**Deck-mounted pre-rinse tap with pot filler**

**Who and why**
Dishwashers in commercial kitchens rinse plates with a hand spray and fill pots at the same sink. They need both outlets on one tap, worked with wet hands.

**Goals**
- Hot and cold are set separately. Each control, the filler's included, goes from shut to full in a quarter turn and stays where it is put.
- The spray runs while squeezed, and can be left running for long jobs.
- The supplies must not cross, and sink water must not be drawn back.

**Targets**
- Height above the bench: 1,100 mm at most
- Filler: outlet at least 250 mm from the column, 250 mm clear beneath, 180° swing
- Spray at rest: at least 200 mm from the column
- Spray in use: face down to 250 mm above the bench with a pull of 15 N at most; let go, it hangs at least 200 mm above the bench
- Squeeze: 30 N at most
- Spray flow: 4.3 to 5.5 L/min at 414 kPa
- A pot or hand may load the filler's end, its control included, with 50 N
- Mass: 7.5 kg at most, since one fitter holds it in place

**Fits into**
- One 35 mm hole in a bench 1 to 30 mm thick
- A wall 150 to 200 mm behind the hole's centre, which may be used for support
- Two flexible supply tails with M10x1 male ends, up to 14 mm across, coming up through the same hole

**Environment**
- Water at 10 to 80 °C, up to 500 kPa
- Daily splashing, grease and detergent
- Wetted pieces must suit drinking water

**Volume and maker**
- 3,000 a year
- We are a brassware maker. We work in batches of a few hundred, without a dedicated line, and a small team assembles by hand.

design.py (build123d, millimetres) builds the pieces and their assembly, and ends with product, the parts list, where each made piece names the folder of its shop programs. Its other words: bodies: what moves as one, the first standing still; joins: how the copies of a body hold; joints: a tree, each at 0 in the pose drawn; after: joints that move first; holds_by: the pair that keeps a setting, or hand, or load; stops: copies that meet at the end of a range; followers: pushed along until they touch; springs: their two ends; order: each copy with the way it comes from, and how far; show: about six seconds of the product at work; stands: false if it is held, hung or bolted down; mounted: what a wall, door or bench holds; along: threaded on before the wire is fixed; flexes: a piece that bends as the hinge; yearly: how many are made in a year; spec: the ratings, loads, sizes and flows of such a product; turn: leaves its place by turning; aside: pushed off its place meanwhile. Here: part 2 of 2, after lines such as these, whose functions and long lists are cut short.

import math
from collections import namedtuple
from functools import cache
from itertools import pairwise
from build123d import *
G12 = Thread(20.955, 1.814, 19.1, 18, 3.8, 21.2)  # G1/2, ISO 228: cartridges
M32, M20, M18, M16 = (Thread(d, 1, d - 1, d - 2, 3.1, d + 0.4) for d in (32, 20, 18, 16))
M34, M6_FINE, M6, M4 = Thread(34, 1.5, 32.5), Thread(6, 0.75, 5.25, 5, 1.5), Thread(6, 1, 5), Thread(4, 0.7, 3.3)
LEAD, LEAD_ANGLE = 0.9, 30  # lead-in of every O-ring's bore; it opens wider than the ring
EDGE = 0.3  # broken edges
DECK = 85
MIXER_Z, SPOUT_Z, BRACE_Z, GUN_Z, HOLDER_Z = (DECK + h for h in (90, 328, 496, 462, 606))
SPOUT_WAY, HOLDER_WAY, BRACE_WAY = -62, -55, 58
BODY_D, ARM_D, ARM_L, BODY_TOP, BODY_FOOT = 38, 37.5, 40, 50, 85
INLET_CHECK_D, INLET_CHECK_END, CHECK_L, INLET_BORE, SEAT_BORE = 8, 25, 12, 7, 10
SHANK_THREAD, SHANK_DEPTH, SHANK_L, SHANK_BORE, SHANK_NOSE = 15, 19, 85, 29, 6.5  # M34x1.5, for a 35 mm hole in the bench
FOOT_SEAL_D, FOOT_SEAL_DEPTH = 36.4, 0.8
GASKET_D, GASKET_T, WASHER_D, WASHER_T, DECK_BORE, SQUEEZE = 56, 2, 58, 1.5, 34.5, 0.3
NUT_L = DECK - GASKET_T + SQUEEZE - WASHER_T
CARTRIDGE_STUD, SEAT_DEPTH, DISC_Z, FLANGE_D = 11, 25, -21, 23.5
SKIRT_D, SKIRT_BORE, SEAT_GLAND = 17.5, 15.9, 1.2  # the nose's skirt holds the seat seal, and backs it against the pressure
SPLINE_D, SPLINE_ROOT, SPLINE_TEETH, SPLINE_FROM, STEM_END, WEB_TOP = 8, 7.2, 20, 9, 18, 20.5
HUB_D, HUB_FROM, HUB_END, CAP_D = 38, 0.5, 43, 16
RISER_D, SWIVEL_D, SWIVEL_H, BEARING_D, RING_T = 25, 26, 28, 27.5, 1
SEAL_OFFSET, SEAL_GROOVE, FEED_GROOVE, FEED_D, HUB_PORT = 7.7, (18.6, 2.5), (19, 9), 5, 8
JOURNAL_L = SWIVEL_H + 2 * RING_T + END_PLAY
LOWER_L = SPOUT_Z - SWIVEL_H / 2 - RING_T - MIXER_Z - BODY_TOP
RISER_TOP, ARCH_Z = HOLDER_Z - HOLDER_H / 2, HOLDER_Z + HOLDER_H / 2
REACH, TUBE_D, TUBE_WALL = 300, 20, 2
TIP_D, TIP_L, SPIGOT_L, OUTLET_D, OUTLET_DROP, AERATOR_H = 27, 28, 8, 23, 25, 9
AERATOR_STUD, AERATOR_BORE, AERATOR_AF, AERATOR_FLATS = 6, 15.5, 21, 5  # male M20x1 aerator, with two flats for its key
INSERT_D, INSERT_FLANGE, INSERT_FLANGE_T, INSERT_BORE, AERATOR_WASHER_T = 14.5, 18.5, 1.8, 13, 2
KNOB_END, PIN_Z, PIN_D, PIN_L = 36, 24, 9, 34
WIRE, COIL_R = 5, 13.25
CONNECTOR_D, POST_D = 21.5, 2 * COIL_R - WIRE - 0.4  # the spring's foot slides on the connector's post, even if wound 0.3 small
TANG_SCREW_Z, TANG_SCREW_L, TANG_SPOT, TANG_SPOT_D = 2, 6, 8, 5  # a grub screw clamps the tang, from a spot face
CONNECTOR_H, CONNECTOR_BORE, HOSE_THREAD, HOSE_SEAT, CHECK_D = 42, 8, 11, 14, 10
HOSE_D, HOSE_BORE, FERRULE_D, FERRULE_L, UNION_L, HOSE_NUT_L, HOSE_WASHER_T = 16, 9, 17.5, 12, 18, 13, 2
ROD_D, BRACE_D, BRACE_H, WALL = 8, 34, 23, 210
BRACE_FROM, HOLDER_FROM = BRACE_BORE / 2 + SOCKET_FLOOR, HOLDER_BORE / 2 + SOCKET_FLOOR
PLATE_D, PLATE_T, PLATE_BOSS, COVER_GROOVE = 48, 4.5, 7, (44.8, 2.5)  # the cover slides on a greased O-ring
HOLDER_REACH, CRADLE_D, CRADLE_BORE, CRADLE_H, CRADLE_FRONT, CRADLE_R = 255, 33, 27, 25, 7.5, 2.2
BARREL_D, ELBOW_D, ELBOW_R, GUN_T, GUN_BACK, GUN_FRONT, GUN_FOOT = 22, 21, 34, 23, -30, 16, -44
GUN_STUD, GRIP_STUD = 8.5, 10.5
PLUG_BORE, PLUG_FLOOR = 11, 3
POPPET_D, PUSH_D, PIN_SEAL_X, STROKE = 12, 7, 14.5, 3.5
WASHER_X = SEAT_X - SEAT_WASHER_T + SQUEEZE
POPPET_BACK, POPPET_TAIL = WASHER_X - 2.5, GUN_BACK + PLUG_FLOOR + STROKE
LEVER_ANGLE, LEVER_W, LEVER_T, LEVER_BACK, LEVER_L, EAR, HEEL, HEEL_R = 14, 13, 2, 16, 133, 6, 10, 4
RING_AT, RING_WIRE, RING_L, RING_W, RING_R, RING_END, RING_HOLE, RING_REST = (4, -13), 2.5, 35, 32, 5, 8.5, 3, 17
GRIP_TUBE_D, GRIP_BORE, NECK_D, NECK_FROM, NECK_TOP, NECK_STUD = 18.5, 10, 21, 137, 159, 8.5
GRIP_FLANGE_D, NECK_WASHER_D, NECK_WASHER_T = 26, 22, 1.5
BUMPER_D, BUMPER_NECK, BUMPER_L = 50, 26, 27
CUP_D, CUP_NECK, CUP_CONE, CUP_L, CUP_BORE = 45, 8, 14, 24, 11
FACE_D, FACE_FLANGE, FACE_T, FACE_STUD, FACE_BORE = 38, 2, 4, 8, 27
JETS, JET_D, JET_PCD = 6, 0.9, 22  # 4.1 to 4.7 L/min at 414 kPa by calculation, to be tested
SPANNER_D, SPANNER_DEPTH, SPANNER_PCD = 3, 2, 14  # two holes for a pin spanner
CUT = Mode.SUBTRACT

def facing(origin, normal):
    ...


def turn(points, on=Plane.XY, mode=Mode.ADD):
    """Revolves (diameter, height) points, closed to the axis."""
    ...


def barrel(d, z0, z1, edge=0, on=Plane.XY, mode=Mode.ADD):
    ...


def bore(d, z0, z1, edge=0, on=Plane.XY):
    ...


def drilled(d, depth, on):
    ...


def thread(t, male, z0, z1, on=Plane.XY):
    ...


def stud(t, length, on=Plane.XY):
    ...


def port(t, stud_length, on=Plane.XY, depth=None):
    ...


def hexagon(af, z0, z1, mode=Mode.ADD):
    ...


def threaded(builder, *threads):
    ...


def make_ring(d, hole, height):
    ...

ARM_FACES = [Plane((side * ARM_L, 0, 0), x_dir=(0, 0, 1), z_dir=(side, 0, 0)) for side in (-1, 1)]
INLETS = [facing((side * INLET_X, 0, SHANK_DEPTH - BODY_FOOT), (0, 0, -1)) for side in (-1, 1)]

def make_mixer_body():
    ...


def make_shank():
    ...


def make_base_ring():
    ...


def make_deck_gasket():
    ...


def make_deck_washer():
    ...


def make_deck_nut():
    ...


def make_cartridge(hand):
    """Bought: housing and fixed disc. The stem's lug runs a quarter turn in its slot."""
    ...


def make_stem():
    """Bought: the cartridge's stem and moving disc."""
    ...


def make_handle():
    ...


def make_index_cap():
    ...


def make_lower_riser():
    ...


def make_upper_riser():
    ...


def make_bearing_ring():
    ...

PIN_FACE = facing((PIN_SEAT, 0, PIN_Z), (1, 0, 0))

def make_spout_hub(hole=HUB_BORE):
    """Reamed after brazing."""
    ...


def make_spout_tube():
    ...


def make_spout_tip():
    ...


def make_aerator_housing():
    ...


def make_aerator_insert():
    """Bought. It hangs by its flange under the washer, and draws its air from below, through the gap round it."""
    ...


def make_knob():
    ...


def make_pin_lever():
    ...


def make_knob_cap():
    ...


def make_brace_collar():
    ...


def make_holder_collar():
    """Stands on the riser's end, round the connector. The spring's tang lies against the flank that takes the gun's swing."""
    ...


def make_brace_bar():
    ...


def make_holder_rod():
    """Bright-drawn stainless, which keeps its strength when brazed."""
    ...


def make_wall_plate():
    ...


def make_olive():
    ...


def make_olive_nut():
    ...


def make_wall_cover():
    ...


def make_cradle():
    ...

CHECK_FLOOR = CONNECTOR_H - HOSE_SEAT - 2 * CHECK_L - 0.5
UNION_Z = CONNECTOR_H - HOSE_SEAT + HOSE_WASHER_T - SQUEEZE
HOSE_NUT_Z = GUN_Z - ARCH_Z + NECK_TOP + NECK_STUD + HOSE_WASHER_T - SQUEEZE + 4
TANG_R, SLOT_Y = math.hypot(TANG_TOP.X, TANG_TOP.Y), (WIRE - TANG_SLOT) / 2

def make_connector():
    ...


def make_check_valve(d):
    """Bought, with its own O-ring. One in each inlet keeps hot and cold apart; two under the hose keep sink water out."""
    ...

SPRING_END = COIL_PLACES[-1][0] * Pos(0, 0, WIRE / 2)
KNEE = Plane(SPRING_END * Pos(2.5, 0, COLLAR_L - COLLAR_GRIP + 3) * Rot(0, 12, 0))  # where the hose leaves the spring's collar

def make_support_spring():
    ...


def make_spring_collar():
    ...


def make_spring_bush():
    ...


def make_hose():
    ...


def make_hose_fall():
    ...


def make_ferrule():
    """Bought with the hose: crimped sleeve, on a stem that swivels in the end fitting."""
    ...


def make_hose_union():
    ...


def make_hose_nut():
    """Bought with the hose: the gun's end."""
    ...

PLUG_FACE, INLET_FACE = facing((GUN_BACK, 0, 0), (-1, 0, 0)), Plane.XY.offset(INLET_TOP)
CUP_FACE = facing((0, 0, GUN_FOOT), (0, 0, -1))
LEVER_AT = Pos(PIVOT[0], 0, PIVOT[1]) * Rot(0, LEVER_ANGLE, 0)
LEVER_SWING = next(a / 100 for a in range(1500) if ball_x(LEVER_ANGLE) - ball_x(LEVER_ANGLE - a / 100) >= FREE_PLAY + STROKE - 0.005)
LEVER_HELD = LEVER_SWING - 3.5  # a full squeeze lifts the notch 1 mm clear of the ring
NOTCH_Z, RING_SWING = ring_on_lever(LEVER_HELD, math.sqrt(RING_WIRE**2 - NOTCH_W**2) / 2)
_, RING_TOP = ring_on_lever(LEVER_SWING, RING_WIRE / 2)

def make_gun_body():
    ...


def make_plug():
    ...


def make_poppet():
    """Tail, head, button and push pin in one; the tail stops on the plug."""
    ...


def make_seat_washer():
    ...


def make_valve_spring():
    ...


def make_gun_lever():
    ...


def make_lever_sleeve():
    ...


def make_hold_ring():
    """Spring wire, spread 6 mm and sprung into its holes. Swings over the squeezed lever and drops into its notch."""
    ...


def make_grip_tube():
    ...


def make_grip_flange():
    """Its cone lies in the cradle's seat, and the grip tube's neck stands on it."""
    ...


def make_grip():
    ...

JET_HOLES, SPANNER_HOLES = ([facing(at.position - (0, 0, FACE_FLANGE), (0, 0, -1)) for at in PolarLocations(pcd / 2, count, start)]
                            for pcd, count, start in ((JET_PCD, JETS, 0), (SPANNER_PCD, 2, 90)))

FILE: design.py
@cache
def make_spray_cup():
    with BuildPart() as p:
        turn([(CUP_D - 0.6, -CUP_L), (CUP_D, 0.3 - CUP_L), (CUP_D, -CUP_CONE), (ELBOW_D, -CUP_NECK), (ELBOW_D, 0)])
        threads = stud(M16, GUN_STUD), port(M32, FACE_STUD, facing((0, 0, -CUP_L), (0, 0, -1)))
        bore(CUP_BORE, -CUP_L, GUN_STUD)
    return threaded(p, *threads)

@cache
def make_spray_face():
    with BuildPart() as p:
        barrel(FACE_D, -FACE_FLANGE, 0, EDGE)
        outside = stud(M32, FACE_STUD)
        bore(FACE_BORE, FACE_T - FACE_FLANGE, FACE_STUD)
        for hole in JET_HOLES:
            bore(JET_D, -FACE_T, 0, on=hole)
        for hole in SPANNER_HOLES:
            drilled(SPANNER_D, SPANNER_DEPTH, hole)
    return threaded(p, outside)


def bumper_room():
    with BuildPart() as p:
        turn([(ELBOW_D - 0.3, 0), (ELBOW_D - 0.3, -CUP_NECK), (CUP_D - 0.3, -CUP_CONE), (CUP_D - 0.3, -CUP_L), (CUP_D - 2, -CUP_L), (CUP_D - 2, -CUP_L - 1), (CUP_D + 1, -BUMPER_L)])
    return p.part


def make_bumper():
    with BuildPart() as p:
        turn([(BUMPER_NECK, 0), (BUMPER_NECK, 0.5 - CUP_NECK), (BUMPER_D, 1.5 - CUP_CONE), (BUMPER_D, -BUMPER_L)])
        fillet([e for e in p.edges().filter_by(GeomType.CIRCLE) if e.center().Z < -1], 1.5)
        add(bumper_room(), mode=CUT)
    return p.part


# Standard parts
def make_oring(hole, cord):
    return Torus((hole + cord) / 2, cord / 2)


def make_screw(length, head_d, head_h):
    with BuildPart() as p:
        barrel(head_d, 0, head_h)
        fillet(p.edges().sort_by(Axis.Z)[-1], head_h - 0.5)
        turn([(3.1, -length), (4, 0.5 - length), (4, 0)])
        hexagon(2.5, head_h - 1.3, head_h, CUT)
    return p.part


def make_grub(d, length):
    with BuildPart() as p:
        turn([(0.75 * d, -length), (d, 0.6 - length), (d, 0)])
        hexagon(d / 2, -1.8, 0, CUT)
    return p.part


@cache
def make_cup_grub(length=6):
    """Its cup bites the connector, so that the holder doesn't turn when the gun is pulled out."""
    with BuildPart() as p:
        add(make_grub(M6.d, length))
        turn([(3, -length), (0, 0.7 - length)], mode=CUT)
    return threaded(p, thread(M6, True, 0, -length))


def make_lock_nut():
    with BuildPart() as p:
        hexagon(7, 0, 3.2)
        barrel(6.6, 3.2, 5)
        bore(4, 0, 5)
    return p.part


# Places
def up(z):
    return Pos(0, 0, z)


OUTWARD, FLIP = Plane((0, 0, 0), x_dir=(0, 0, -1), z_dir=(1, 0, 0)).location, Rot(180, 0, 0)
HOT, COLD = (up(MIXER_Z) * face.location for face in ARM_FACES)
LOWER = up(MIXER_Z + BODY_TOP)
UPPER = LOWER * up(LOWER_L + JOURNAL_L)
SPOUT = up(SPOUT_Z) * Rot(0, 0, SPOUT_WAY)
FILLER = SPOUT * Pos(REACH + TIP_L / 2, 0, 0) * OUTWARD
AERATOR = SPOUT * Pos(REACH, 0, -OUTLET_DROP)
BRACE = up(BRACE_Z) * Rot(0, 0, BRACE_WAY)
PLATE = BRACE * Pos(WALL, 0, 0) * OUTWARD * FLIP
HOLDER = up(HOLDER_Z) * Rot(0, 0, HOLDER_WAY)
CRADLE = HOLDER * Pos(HOLDER_REACH, 0, 0)
ARCH = up(ARCH_Z) * Rot(0, 0, HOLDER_WAY)
GUN = up(GUN_Z) * Rot(0, 0, HOLDER_WAY) * Pos(HOLDER_REACH, 0, 0)
VALVE, LEVER, CUP = GUN * OUTWARD, GUN * LEVER_AT, GUN * up(GUN_FOOT)
RING = GUN * Pos(RING_AT[0], 0, RING_AT[1]) * Rot(0, -RING_REST, 0)
VALVES = HOT, COLD, FILLER
SEAL_Z = (LEAD + M20.relief) / 2

if __name__ == "__main__":
    assembly = Compound(children=[
        up(MIXER_Z) * make_mixer_body(),  # Mixer body-1
        up(MIXER_Z - BODY_FOOT + SHANK_DEPTH - SHANK_L) * make_shank(),  # Shank-1
        up(DECK) * make_base_ring(),  # Base ring-1
        up(DECK + 0.9) * make_oring(44, 2.5),  # Base seal-1
        up(MIXER_Z - BODY_FOOT - FOOT_SEAL_DEPTH / 2) * make_oring(34, 1),  # Foot seal-1
        *[up(MIXER_Z) * inlet.location * up(-INLET_CHECK_END) * make_check_valve(INLET_CHECK_D) for inlet in INLETS],  # Inlet check valve
        up(NUT_L + WASHER_T) * make_deck_gasket(),  # Deck gasket-1
        up(NUT_L) * make_deck_washer(),  # Deck washer-1
        up(0) * make_deck_nut(),  # Deck nut-1
        HOT * make_cartridge(-1),  # Hot cartridge-1
        HOT * make_stem(),  # Hot stem-1
        *[at * make_cartridge(1) for at in (COLD, FILLER)],  # Cartridge
        *[at * make_stem() for at in (COLD, FILLER)],  # Stem
        *[at * up(-(LEAD + G12.relief) / 2) * make_oring(18, 2) for at in VALVES],  # Cartridge seal
        *[at * up(SEAT_GLAND / 2 - SEAT_DEPTH) * make_oring(13, 1.5) for at in VALVES],  # Seat seal
        *[at * make_handle() for at in (HOT, COLD)],  # Handle
        *[at * up(WEB_TOP) * make_screw(10, 7.6, 2.2) for at in VALVES],  # Handle screw
        HOT * up(HUB_END) * make_index_cap(),  # Hot cap-1
        COLD * up(HUB_END) * make_index_cap(),  # Cold cap-1
        LOWER * make_lower_riser(),  # Lower riser-1
        UPPER * make_upper_riser(),  # Upper riser-1
        LOWER * up(-SEAL_Z) * make_oring(18, 1.5),  # Joint seal-1
        *[at * make_oring(16, 1.5) for at in (UPPER * up(SEAL_Z), up(RISER_TOP - SEAL_Z))],  # Riser seal
        *[SPOUT * up(side * SEAL_OFFSET) * make_oring(18.5, 2) for side in (-1, 1)],  # Swivel seal
        *[at * up(-SWIVEL_H / 2 - RING_T) * make_bearing_ring() for at in (SPOUT, SPOUT * FLIP)],  # Bearing ring
        SPOUT * make_spout_hub(),  # Spout hub-1
        SPOUT * make_spout_tube(),  # Spout tube-1
        FILLER * make_spout_tip(),  # Spout tip-1
        AERATOR * make_aerator_housing(),  # Aerator housing-1
        AERATOR * make_aerator_insert(),  # Aerator insert-1
        AERATOR * up(AERATOR_STUD + INSERT_FLANGE_T - SQUEEZE / 2) * make_ring(INSERT_FLANGE, INSERT_BORE, AERATOR_WASHER_T),  # Aerator washer-1
        FILLER * make_knob(),  # Filler knob-1
        FILLER * PIN_FACE.location * make_pin_lever(),  # Pin lever-1
        FILLER * up(KNOB_END) * make_knob_cap(),  # Knob cap-1
        BRACE * make_brace_collar(),  # Brace collar-1
        BRACE * Pos(0, RISER_D / 2 + 4, 0) * Rot(-90, 0, 0) * make_grub(4, 4),  # Brace grub screw-1

        BRACE * Pos(BRACE_FROM, 0, 0) * OUTWARD * make_brace_bar(),  # Brace bar-1
        PLATE * make_wall_plate(),  # Wall plate-1
        PLATE * up(PLATE_T + PLATE_BOSS) * make_olive(),  # Olive-1
        PLATE * up(PLATE_T + PLATE_BOSS) * make_olive_nut(),  # Olive nut-1
        PLATE * up(PLATE_T / 2) * make_oring(44.5, 2),  # Cover ring-1
        PLATE * make_wall_cover(),  # Wall cover-1
        HOLDER * make_holder_collar(),  # Holder collar-1
        HOLDER * Pos(0, CONNECTOR_D / 2 + 6, 0) * Rot(-90, 0, 0) * make_cup_grub(),  # Holder grub screw-1
        HOLDER * Pos(HOLDER_FROM, 0, 0) * OUTWARD * make_holder_rod(),  # Holder rod-1
        CRADLE * make_cradle(),  # Cradle-1
        ARCH * make_connector(),  # Connector-1
        *[ARCH * up(CHECK_FLOOR + k * CHECK_L) * make_check_valve(CHECK_D) for k in range(2)],  # Check valve
        *[at * make_ring(15, 9, HOSE_WASHER_T) for at in (ARCH * up(CONNECTOR_H - HOSE_SEAT), GUN * up(NECK_TOP + NECK_STUD))],  # Hose washer
        ARCH * up(UNION_Z) * make_hose_union(),  # Hose union-1
        ARCH * up(UNION_Z + UNION_L) * make_ferrule(),  # Hose ferrule-1
        ARCH * make_hose(),  # Hose-1
        ARCH * make_hose_fall(),  # Hose fall-1
        ARCH * Pos(HOLDER_REACH, 0, HOSE_NUT_Z) * make_hose_nut(),  # Hose nut-1
        ARCH * make_support_spring(),  # Support spring-1
        HOLDER * Pos(-TANG_R, -WIRE / 2 - TANG_SCREW_L, TANG_SCREW_Z) * Rot(90, 0, 0) * make_grub(M4.d, TANG_SCREW_L),  # Tang screw-1
        ARCH * SPRING_END * make_spring_collar(),  # Spring collar-1
        ARCH * SPRING_END * make_spring_bush(),  # Spring bush-1
        GUN * make_grip_tube(),  # Grip tube-1
        GUN * up(NECK_TOP - SQUEEZE / 2) * make_ring(NECK_WASHER_D, 15, NECK_WASHER_T),  # Neck washer-1
        GUN * make_grip_flange(),  # Grip flange-1
        GUN * make_grip(),  # Grip-1
        GUN * make_gun_body(),  # Gun body-1
        *[GUN * face.location * up(-SEAL_Z) * make_oring(14, 1.5) for face in (PLUG_FACE, INLET_FACE, CUP_FACE)],  # Gun seal
        VALVE * up(GUN_BACK) * make_plug(),  # Plug-1
        VALVE * up(GUN_BACK + PLUG_FLOOR) * make_valve_spring(),  # Valve spring-1
        VALVE * make_poppet(),  # Poppet-1
        VALVE * up(WASHER_X) * make_seat_washer(),  # Seat washer-1
        VALVE * up(PIN_SEAL_X) * make_oring(4.5, 1.5),  # Pin seal-1
        LEVER * make_gun_lever(),  # Gun lever-1
        LEVER * make_lever_sleeve(),  # Lever sleeve-1
        LEVER * Pos(0, -LEVER_W / 2, 0) * Rot(90, 0, 0) * make_screw(20, 7.6, 2.2),  # Pivot screw-1
        LEVER * Pos(0, LEVER_W / 2, 0) * Rot(-90, 0, 0) * make_lock_nut(),  # Pivot nut-1
        RING * make_hold_ring(),  # Hold ring-1
        CUP * make_spray_cup(),  # Spray cup-1
        CUP * up(-CUP_L) * make_spray_face(),  # Spray face-1
        CUP * up(SEAL_Z - CUP_L) * make_oring(30, 1.5),  # Face seal-1
        CUP * make_bumper(),  # Bumper-1
    ])


def made(name, material, finish, maker=None, **more):
    threads = {"threads": maker().threads} if maker else {}
    return {name: {"folder": name.lower().replace(" ", "_"), "material": material, "finish": finish, **threads, **more}}


def bought(name, what, material=None, finish=None, maker=None, **more):
    known = {"material": material, "finish": finish, "threads": maker and maker().threads}
    return {name: {"bought": what, **{k: v for k, v in known.items() if v}, **more}}


def point(at, x=0, y=0, z=0):
    return list((at * Pos(x, y, z)).position)


def way(at, x=0, y=0, z=1):
    return list((at * Pos(x, y, z)).position - at.position)


def put(*copies, side=(0, 0, 1), travel=40, **more):
    return {"put": list(copies), "from": list(side), "travel": travel, **more}


def hinge(name, on, at, axis, span=None, **more):
    return {"name": name, "type": "hinge", "on": on, "moves": name, "at": point(at), "axis": way(at, *axis), **({"range": span} if span else {}), **more}


BAR, BRASS, DRAWN, STAINLESS, EPDM, POM = "brass C360", "brass CW617N", "brass C260", "stainless steel 304", "rubber EPDM", "acetal (POM)"
SPRINGY, BLUE, UNDER = "stainless spring steel 301", "#27408f plastic", (0, 0, -1)
LEFT_HAND, RIGHT_HAND = (f"quarter-turn ceramic cartridge G1/2, {hand} hand" for hand in ("left", "right"))
HOSE = "braided pre-rinse hose 16 x 840, swivel G3/8 male to G3/8 nut, 10 bar, 90 C"
OUT, ACROSS = way(GUN, 1, 0, 0), way(GUN, 0, 1, 0)
BACK, NEAR = way(GUN, -1, 0, 0), way(GUN, 0, -1, 0)
LIFT, PULL = {"arch.turn": -0.6, "gun": -0.15}, 35  # the gun is lifted off its seat; the arch is pulled down


def valve_steps(at, k, housing, stem):
    seals = [put(f"{seal}-{k}", side=way(at, z=-1)) for seal in ("Cartridge seal", "Seat seal")]
    return [{"group": housing, "steps": [put(housing, stem), *seals]}, put("@" + housing, side=way(at))]


product = {
    "name": "Pre-rinse tap with pot filler",
    "yearly": 3000,
    "pieces": {
        **made("Mixer body", BRASS, "chrome", make_mixer_body),
        **made("Shank", BAR, "brass", make_shank),
        **made("Base ring", BAR, "chrome"),
        **made("Deck gasket", EPDM, "black rubber"),
        **made("Deck washer", STAINLESS, "stainless steel"),
        **made("Deck nut", "PA6-GF30", "black plastic", make_deck_nut),
        **made("Handle", "zinc", "chrome"),
        **made("Hot cap", "TPE", "#c0392b plastic", folder="index_cap"),
        **made("Cold cap", "TPE", BLUE, folder="index_cap"),
        **made("Lower riser", BRASS, "chrome", make_lower_riser),
        **made("Upper riser", BRASS, "chrome", make_upper_riser),
        **made("Bearing ring", POM, "light grey plastic"),
        **made("Spout hub", BRASS, "chrome"),
        **made("Spout tube", DRAWN, "chrome"),
        **made("Spout tip", BRASS, "chrome", make_spout_tip),
        **made("Aerator housing", BRASS, "chrome", make_aerator_housing),
        **made("Filler knob", BAR, "chrome", make_knob),
        **made("Pin lever", BAR, "chrome", make_pin_lever),
        **made("Knob cap", BAR, "chrome", make_knob_cap),
        **made("Brace collar", BAR, "chrome", make_brace_collar),
        **made("Brace bar", BAR, "chrome"),
        **made("Wall plate", BAR, "brass", make_wall_plate),
        **made("Wall cover", DRAWN, "chrome"),
        **made("Holder collar", BAR, "chrome", make_holder_collar),
        **made("Holder rod", STAINLESS, "chrome"),
        **made("Cradle", BAR, "chrome"),
        **made("Connector", BRASS, "chrome", make_connector),
        **made("Support spring", SPRINGY, "stainless steel"),
        **made("Spring collar", BAR, "chrome"),
        **made("Spring bush", POM, "black plastic"),
        **made("Grip tube", BRASS, "chrome", make_grip_tube),
        **made("Grip flange", BAR, "chrome"),
        **made("Grip", "TPE", BLUE),
        **made("Gun body", BRASS, "chrome", make_gun_body),
        **made("Plug", BRASS, "chrome", make_plug),
        **made("Valve spring", STAINLESS, "stainless steel"),
        **made("Poppet", BRASS, "nickel"),
        **made("Seat washer", EPDM, "black rubber"),
        **made("Gun lever", STAINLESS, "stainless steel"),
        **made("Lever sleeve", "TPE", BLUE),
        **made("Hold ring", SPRINGY, "stainless steel", flexible=True),
        **made("Spray cup", BRASS, "chrome", make_spray_cup),
        **made("Spray face", BRASS, "chrome", make_spray_face),
        **made("Bumper", "rubber NBR", BLUE),
        **bought("Hot cartridge", LEFT_HAND, "brass", "brass", lambda: make_cartridge(-1)),
        **bought("Hot stem", LEFT_HAND, "brass", "brass", make_stem),
        **bought("Cartridge", RIGHT_HAND, "brass", "brass", lambda: make_cartridge(1)),
        **bought("Stem", RIGHT_HAND, "brass", "brass", make_stem),
        **bought("Aerator insert", "aerator insert for M20x1 male", POM, "light grey plastic"),
        **bought("Aerator washer", "aerator washer 18.5 x 13 x 2", EPDM, "black rubber"),
        **bought("Inlet check valve", "check valve insert 8 x 12", POM, "white plastic"),
        **bought("Check valve", "check valve insert 10 x 12", POM, "white plastic"),
        **bought("Hose", HOSE, EPDM, "#968d6e plastic", flexible=True),
        **bought("Hose fall", HOSE, EPDM, "#968d6e plastic", flexible=True),
        **bought("Hose ferrule", HOSE, STAINLESS, "stainless steel"),
        **bought("Hose union", HOSE, "brass", "brass", make_hose_union),
        **bought("Hose nut", HOSE, "brass", "chrome", make_hose_nut),
        **bought("Hose washer", "hose washer G3/8, 15 x 9 x 2", EPDM, "black rubber"),
        **bought("Neck washer", "rubber washer 22 x 15 x 1.5", EPDM, "black rubber"),
        **bought("Olive", "compression olive for 8 mm", "brass", "brass"),
        **bought("Olive nut", "compression nut M14x1 for 8 mm", "brass", "brass", make_olive_nut),
        **{name: {"bought": f"ORING {size}", "material": EPDM} for name, size in (
            ("Base seal", "44x2.5"), ("Cartridge seal", "18x2"), ("Seat seal", "13x1.5"), ("Foot seal", "34x1"), ("Joint seal", "18x1.5"), ("Riser seal", "16x1.5"),
            ("Swivel seal", "18.5x2"), ("Cover ring", "44.5x2"), ("Gun seal", "14x1.5"), ("Pin seal", "4.5x1.5"), ("Face seal", "30x1.5"))},
        **{name: {"bought": what, "material": STAINLESS, "finish": "stainless steel"} for name, what in (
            ("Handle screw", "ISO7380 M4x10"), ("Pivot screw", "ISO7380 M4x20"), ("Pivot nut", "ISO10511 M4"),
            ("Brace grub screw", "ISO4026 M4x4"), ("Tang screw", "ISO4026 M4x6"))},
        **bought("Holder grub screw", "cup-point set screw M6x6, ISO 4029", STAINLESS, "stainless steel", make_cup_grub),
    },
    "bodies": {
        "frame": ["Mixer body-1"],
        "hot": ["Hot stem-1", "Handle-1", "Handle screw-1", "Hot cap-1"],
        "cold": ["Stem-1", "Handle-2", "Handle screw-2", "Cold cap-1"],
        "spout": ["Spout hub-1", "Spout tube-1", "Spout tip-1", "Cartridge-2", "Cartridge seal-3", "Seat seal-3", "Aerator housing-1", "Aerator insert-1", "Aerator washer-1"],
        "filler": ["Stem-2", "Filler knob-1", "Pin lever-1", "Knob cap-1", "Handle screw-3"],
        "arch": ["Hose-1", "Hose ferrule-1", "Support spring-1", "Spring collar-1", "Spring bush-1"],
        "gun": ["Hose fall-1", "Hose nut-1", "Hose washer-2", "Neck washer-1", "Grip tube-1", "Grip flange-1", "Grip-1", "Gun body-1", "Gun seal-1", "Gun seal-2", "Gun seal-3",
                "Plug-1", "Valve spring-1", "Spray cup-1", "Spray face-1", "Face seal-1", "Bumper-1"],
        "trigger": ["Gun lever-1", "Lever sleeve-1", "Pivot screw-1", "Pivot nut-1"],
        "poppet": ["Poppet-1", "Seat washer-1", "Pin seal-1"],
        "ring": ["Hold ring-1"],
    },
    "joins": [
        # The threads of shank, risers, connector, grip tube, spray cup and pin lever also get a low-strength thread lock, which a strap wrench undoes
        # Silver-brazed by torch
        *[[a, b, "solder"] for a, b in (("Spout hub-1", "Spout tube-1"), ("Spout tube-1", "Spout tip-1"), ("Brace collar-1", "Brace bar-1"),
                                        ("Holder collar-1", "Holder rod-1"), ("Holder rod-1", "Cradle-1"))],
        *[[a, b, "press"] for a, b in (("Hot cap-1", "Handle-1"), ("Cold cap-1", "Handle-2"), ("Cover ring-1", "Wall cover-1"), ("Grip-1", "Grip tube-1"),
                                       ("Support spring-1", "Spring collar-1"))],
        # Their own O-rings grip the bores; the supply tails and the hose washer back them up
        *[[f"{valve}-{k}", housing, "press"] for valve, housing in (("Inlet check valve", "Mixer body-1"), ("Check valve", "Connector-1")) for k in (1, 2)],
        # The olive is closed by its nut, on site
        ["Olive-1", "Brace bar-1", "crimp"], ["Hose ferrule-1", "Hose-1", "crimp"], ["Hose nut-1", "Hose fall-1", "crimp"],
        ["Bumper-1", "Spray cup-1", "snap"], ["Seat washer-1", "Poppet-1", "snap"],
        ["Lever sleeve-1", "Gun lever-1", "overmould"],
    ],
    "joints": [
        hinge("hot", "frame", HOT, (0, 0, -1), [0, 90], holds_by=["Hot cartridge-1", "Hot stem-1"]),
        hinge("cold", "frame", COLD, (0, 0, 1), [0, 90], holds_by=["Cartridge-1", "Stem-1"]),
        hinge("spout", "frame", SPOUT, (0, 0, 1), holds_by=["Swivel seal-1", "Spout hub-1"]),
        hinge("filler", "spout", FILLER, (0, 0, 1), [0, 90], holds_by=["Cartridge-2", "Stem-2"]),
        # The spring bends and twists along its length
        # turn: a pull of 11 N brings the gun 190 mm down, and its face to 200 above the bench; lean: out of the cradle and round the riser; tilt: sideways
        {"name": "arch", "type": "ball", "on": "frame", "moves": "arch", "at": point(ARCH, z=UNION_Z + UNION_L), "axis": ACROSS, "flexes": "Support spring-1",
         "range": {"turn": [-1, PULL], "lean": [0, 120], "tilt": [-15, 15]}, "after": {**LIFT, "arch.lean": 60}, "holds_by": "hand"},
        hinge("gun", "arch", ARCH * Pos(KNEE.origin), (0, -1, 0), [-15, 60], flexes="Hose fall-1", after={**LIFT, "arch.lean": 60}, holds_by="hand"),
        hinge("trigger", "gun", LEVER, (0, -1, 0), [0, LEVER_SWING], holds_by="hand"),
        {"name": "poppet", "type": "slide", "on": "gun", "moves": "poppet", "at": point(GUN, PIN_SEAL_X), "axis": BACK, "range": [0, STROKE]},
        hinge("ring", "gun", RING, (0, -1, 0), [0, RING_TOP], after={"trigger": LEVER_SWING}, holds_by="hand"),
    ],
    "stops": [
        *[{"joint": joint, "at": at, "between": pair} for at in (0, 90) for joint, pair in (
            ("hot", ["Hot stem-1", "Hot cartridge-1"]), ("cold", ["Stem-1", "Cartridge-1"]), ("filler", ["Stem-2", "Cartridge-2"]))],
        {"joint": "trigger", "at": 0, "between": ["Gun lever-1", "Gun body-1"]},
        {"joint": "ring", "at": 0, "between": ["Hold ring-1", "Bumper-1"]},
        {"joint": "ring", "at": RING_TOP, "between": ["Hold ring-1", "Gun lever-1"]},
        {"joint": "poppet", "at": 0, "between": ["Seat washer-1", "Gun body-1"]},
        {"joint": "poppet", "at": STROKE, "between": ["Poppet-1", "Plug-1"]},
    ],
    "followers": [{"joint": "poppet", "between": ["Poppet-1", "Gun lever-1"], "toward": -1}],
    "springs": [{"copy": "Valve spring-1", "from": ["gun", point(GUN, GUN_BACK + PLUG_FLOOR)], "to": ["poppet", point(GUN, POPPET_BACK)]}],
    "order": [
        put("Mixer body-1"), put("Inlet check valve-1", "Inlet check valve-2", side=UNDER, travel=50), put("Shank-1", side=UNDER),
        *valve_steps(HOT, 1, "Hot cartridge-1", "Hot stem-1"), *[put(c, side=way(HOT), travel=50) for c in ("Handle-1", "Handle screw-1", "Hot cap-1")],
        *valve_steps(COLD, 2, "Cartridge-1", "Stem-1"), *[put(c, side=way(COLD), travel=50) for c in ("Handle-2", "Handle screw-2", "Cold cap-1")],
        {"group": "lower riser", "steps": [put("Lower riser-1"), put("Joint seal-1", side=UNDER), put("Riser seal-1"), put("Bearing ring-1", travel=60),
                                           put("Swivel seal-1", "Swivel seal-2", travel=60)]}, put("@lower riser"),
        {"group": "spout", "steps": [
            put("Spout hub-1"), put("Spout tube-1", side=way(FILLER)), put("Spout tip-1", side=way(FILLER)),
            *valve_steps(FILLER, 3, "Cartridge-2", "Stem-2"), *[put(c, side=way(FILLER)) for c in ("Filler knob-1", "Handle screw-3", "Knob cap-1")],
            put("Pin lever-1", side=UNDER),
            {"group": "aerator", "steps": [put("Aerator housing-1"), put("Aerator insert-1"), put("Aerator washer-1")]}, put("@aerator", side=UNDER)]},
        put("@spout", travel=100), put("Bearing ring-2"), put("Upper riser-1"),
        {"group": "brace", "steps": [put("Brace collar-1"), *[put(c, side=way(PLATE, z=-1)) for c in ("Brace bar-1", "Wall cover-1", "Olive nut-1", "Olive-1")],
                                     {"group": "plate", "steps": [put("Wall plate-1"), put("Cover ring-1", side=way(PLATE))]}, put("@plate", side=way(PLATE, z=-1))]},
        put("@brace", travel=170), put("Brace grub screw-1", side=way(BRACE, 0, 1, 0)),
        {"group": "connector", "steps": [put("Connector-1"), put("Riser seal-2", side=UNDER), *[put(c, travel=50) for c in ("Check valve-1", "Check valve-2", "Hose washer-1")]]},
        put("@connector"),
        {"group": "holder", "steps": [put("Holder collar-1"), put("Holder rod-1", side=OUT), put("Cradle-1", side=OUT)]},
        put("@holder", travel=100), put("Holder grub screw-1", side=ACROSS),
        # The hose's union is tightened first; then the spring goes on over the hose's free end, and its tang drops into the slot
        put("Hose-1", "Hose fall-1", "Hose ferrule-1", "Hose union-1", "Hose nut-1", travel=60),
        {"group": "guide", "steps": [put("Support spring-1"), *[put(c, side=way(ARCH * SPRING_END)) for c in ("Spring bush-1", "Spring collar-1")]]},
        {"put": ["@guide"], "along": "Hose-1"}, put("Tang screw-1", side=NEAR),
        {"group": "spray gun", "steps": [
            put("Gun body-1"),
            {"group": "stem", "steps": [put("Poppet-1"), put("Seat washer-1", side=OUT, travel=50), put("Pin seal-1", side=OUT)]},
            put("@stem", side=BACK, travel=80), put("Valve spring-1", side=BACK),
            {"group": "plug", "steps": [put("Plug-1"), put("Gun seal-1", side=OUT)]}, put("@plug", side=BACK),
            {"group": "lever", "steps": [put("Gun lever-1"), put("Lever sleeve-1", side=way(LEVER), travel=110)]}, put("@lever", side=OUT),
            put("Pivot screw-1", side=NEAR), put("Pivot nut-1", side=ACROSS),
            {"group": "head", "steps": [put("Spray cup-1"), put("Gun seal-3"), {"group": "face", "steps": [put("Spray face-1"), put("Face seal-1")]},
                                        put("@face", side=UNDER), put("Bumper-1")]}, put("@head", side=UNDER),
            put("Hold ring-1", side=OUT),
            {"group": "handle", "steps": [put("Grip tube-1"), *[put(c, side=UNDER, travel=140) for c in ("Grip flange-1", "Grip-1", "Gun seal-2")]]}, put("@handle"),
            put("Neck washer-1"), put("Hose washer-2")]},
        {"put": ["@spray gun"], "path": [[0, 0, 4], way(GUN, 0, -80, 0)], "aside": {"Hose fall-1": [0, 0, 20], "Hose nut-1": [0, 0, 20]}},
        *[put(c, side=UNDER, travel=80) for c in ("Foot seal-1", "Base ring-1", "Base seal-1", "Deck gasket-1", "Deck washer-1", "Deck nut-1")],
    ],
    "show": [
        {"move": {"hot": 70, "cold": 60}, "seconds": 0.6},
        {"move": {"spout": -45, "filler": 90}, "seconds": 0.8},
        {"move": {"spout": 45, "filler": 0, **LIFT}, "seconds": 0.7},
        {"move": {"arch.lean": 40}, "seconds": 0.5},
        {"move": {"arch.turn": PULL, "gun": PULL, "trigger": LEVER_SWING}, "seconds": 1},
        {"move": {"ring": RING_SWING}, "seconds": 0.4},
        {"move": {"trigger": LEVER_HELD + 0.2, "arch.lean": 65}, "seconds": 0.7},
        {"move": {"trigger": LEVER_SWING, "arch.lean": 40}, "seconds": 0.5},
        {"move": {"ring": 0}, "seconds": 0.3},
        {"move": {"trigger": 0, **LIFT}, "seconds": 0.8},
        {"move": {"arch.lean": 0, "spout": 0}, "seconds": 0.6},
        {"move": {"arch.turn": 0, "gun": 0, "hot": 0, "cold": 0}, "seconds": 0.5},
    ],

    "spec": {
        "mates": [["Mixer body-1", "M10x1"], ["Connector-1", "G3/8"]],
        "loads": [{"in": copy, "bar": 5} for copy in ("Mixer body-1", "Upper riser-1", "Spout tube-1", "Gun body-1")],
        "work": [{"drive": "trigger", "by": "hand", "out": "poppet", "travel": STROKE, "newtons": 80}],
        "flows": [
            *[{"of": "water", "bar": 5, "in": point(up(MIXER_Z) * inlet.location, z=-3), "out": point(AERATOR, z=-4), "bore": 3,
               "open": {valve: 90, "filler": 90}, "shut": {valve: 0, "filler": 90}} for valve, inlet in zip(("hot", "cold"), INLETS)],
            {"of": "water", "bar": 5, "in": point(up(MIXER_Z) * INLETS[1].location, z=-3), "out": point(AERATOR, z=-4), "bore": 3,
             "open": {"cold": 90, "filler": 90}, "shut": {"cold": 90, "filler": 0}},
            {"of": "water", "bar": 5, "in": point(up(MIXER_Z) * INLETS[0].location, z=-3), "out": point(CUP, JET_PCD / 2, 0, -CUP_L),
             "open": {"hot": 90, "trigger": LEVER_SWING}, "shut": {"hot": 90, "trigger": 0}, "bore": JET_D},
        ],
    },
    "stands": False,
    "mounted": ["Base ring-1", "Wall plate-1"],
}
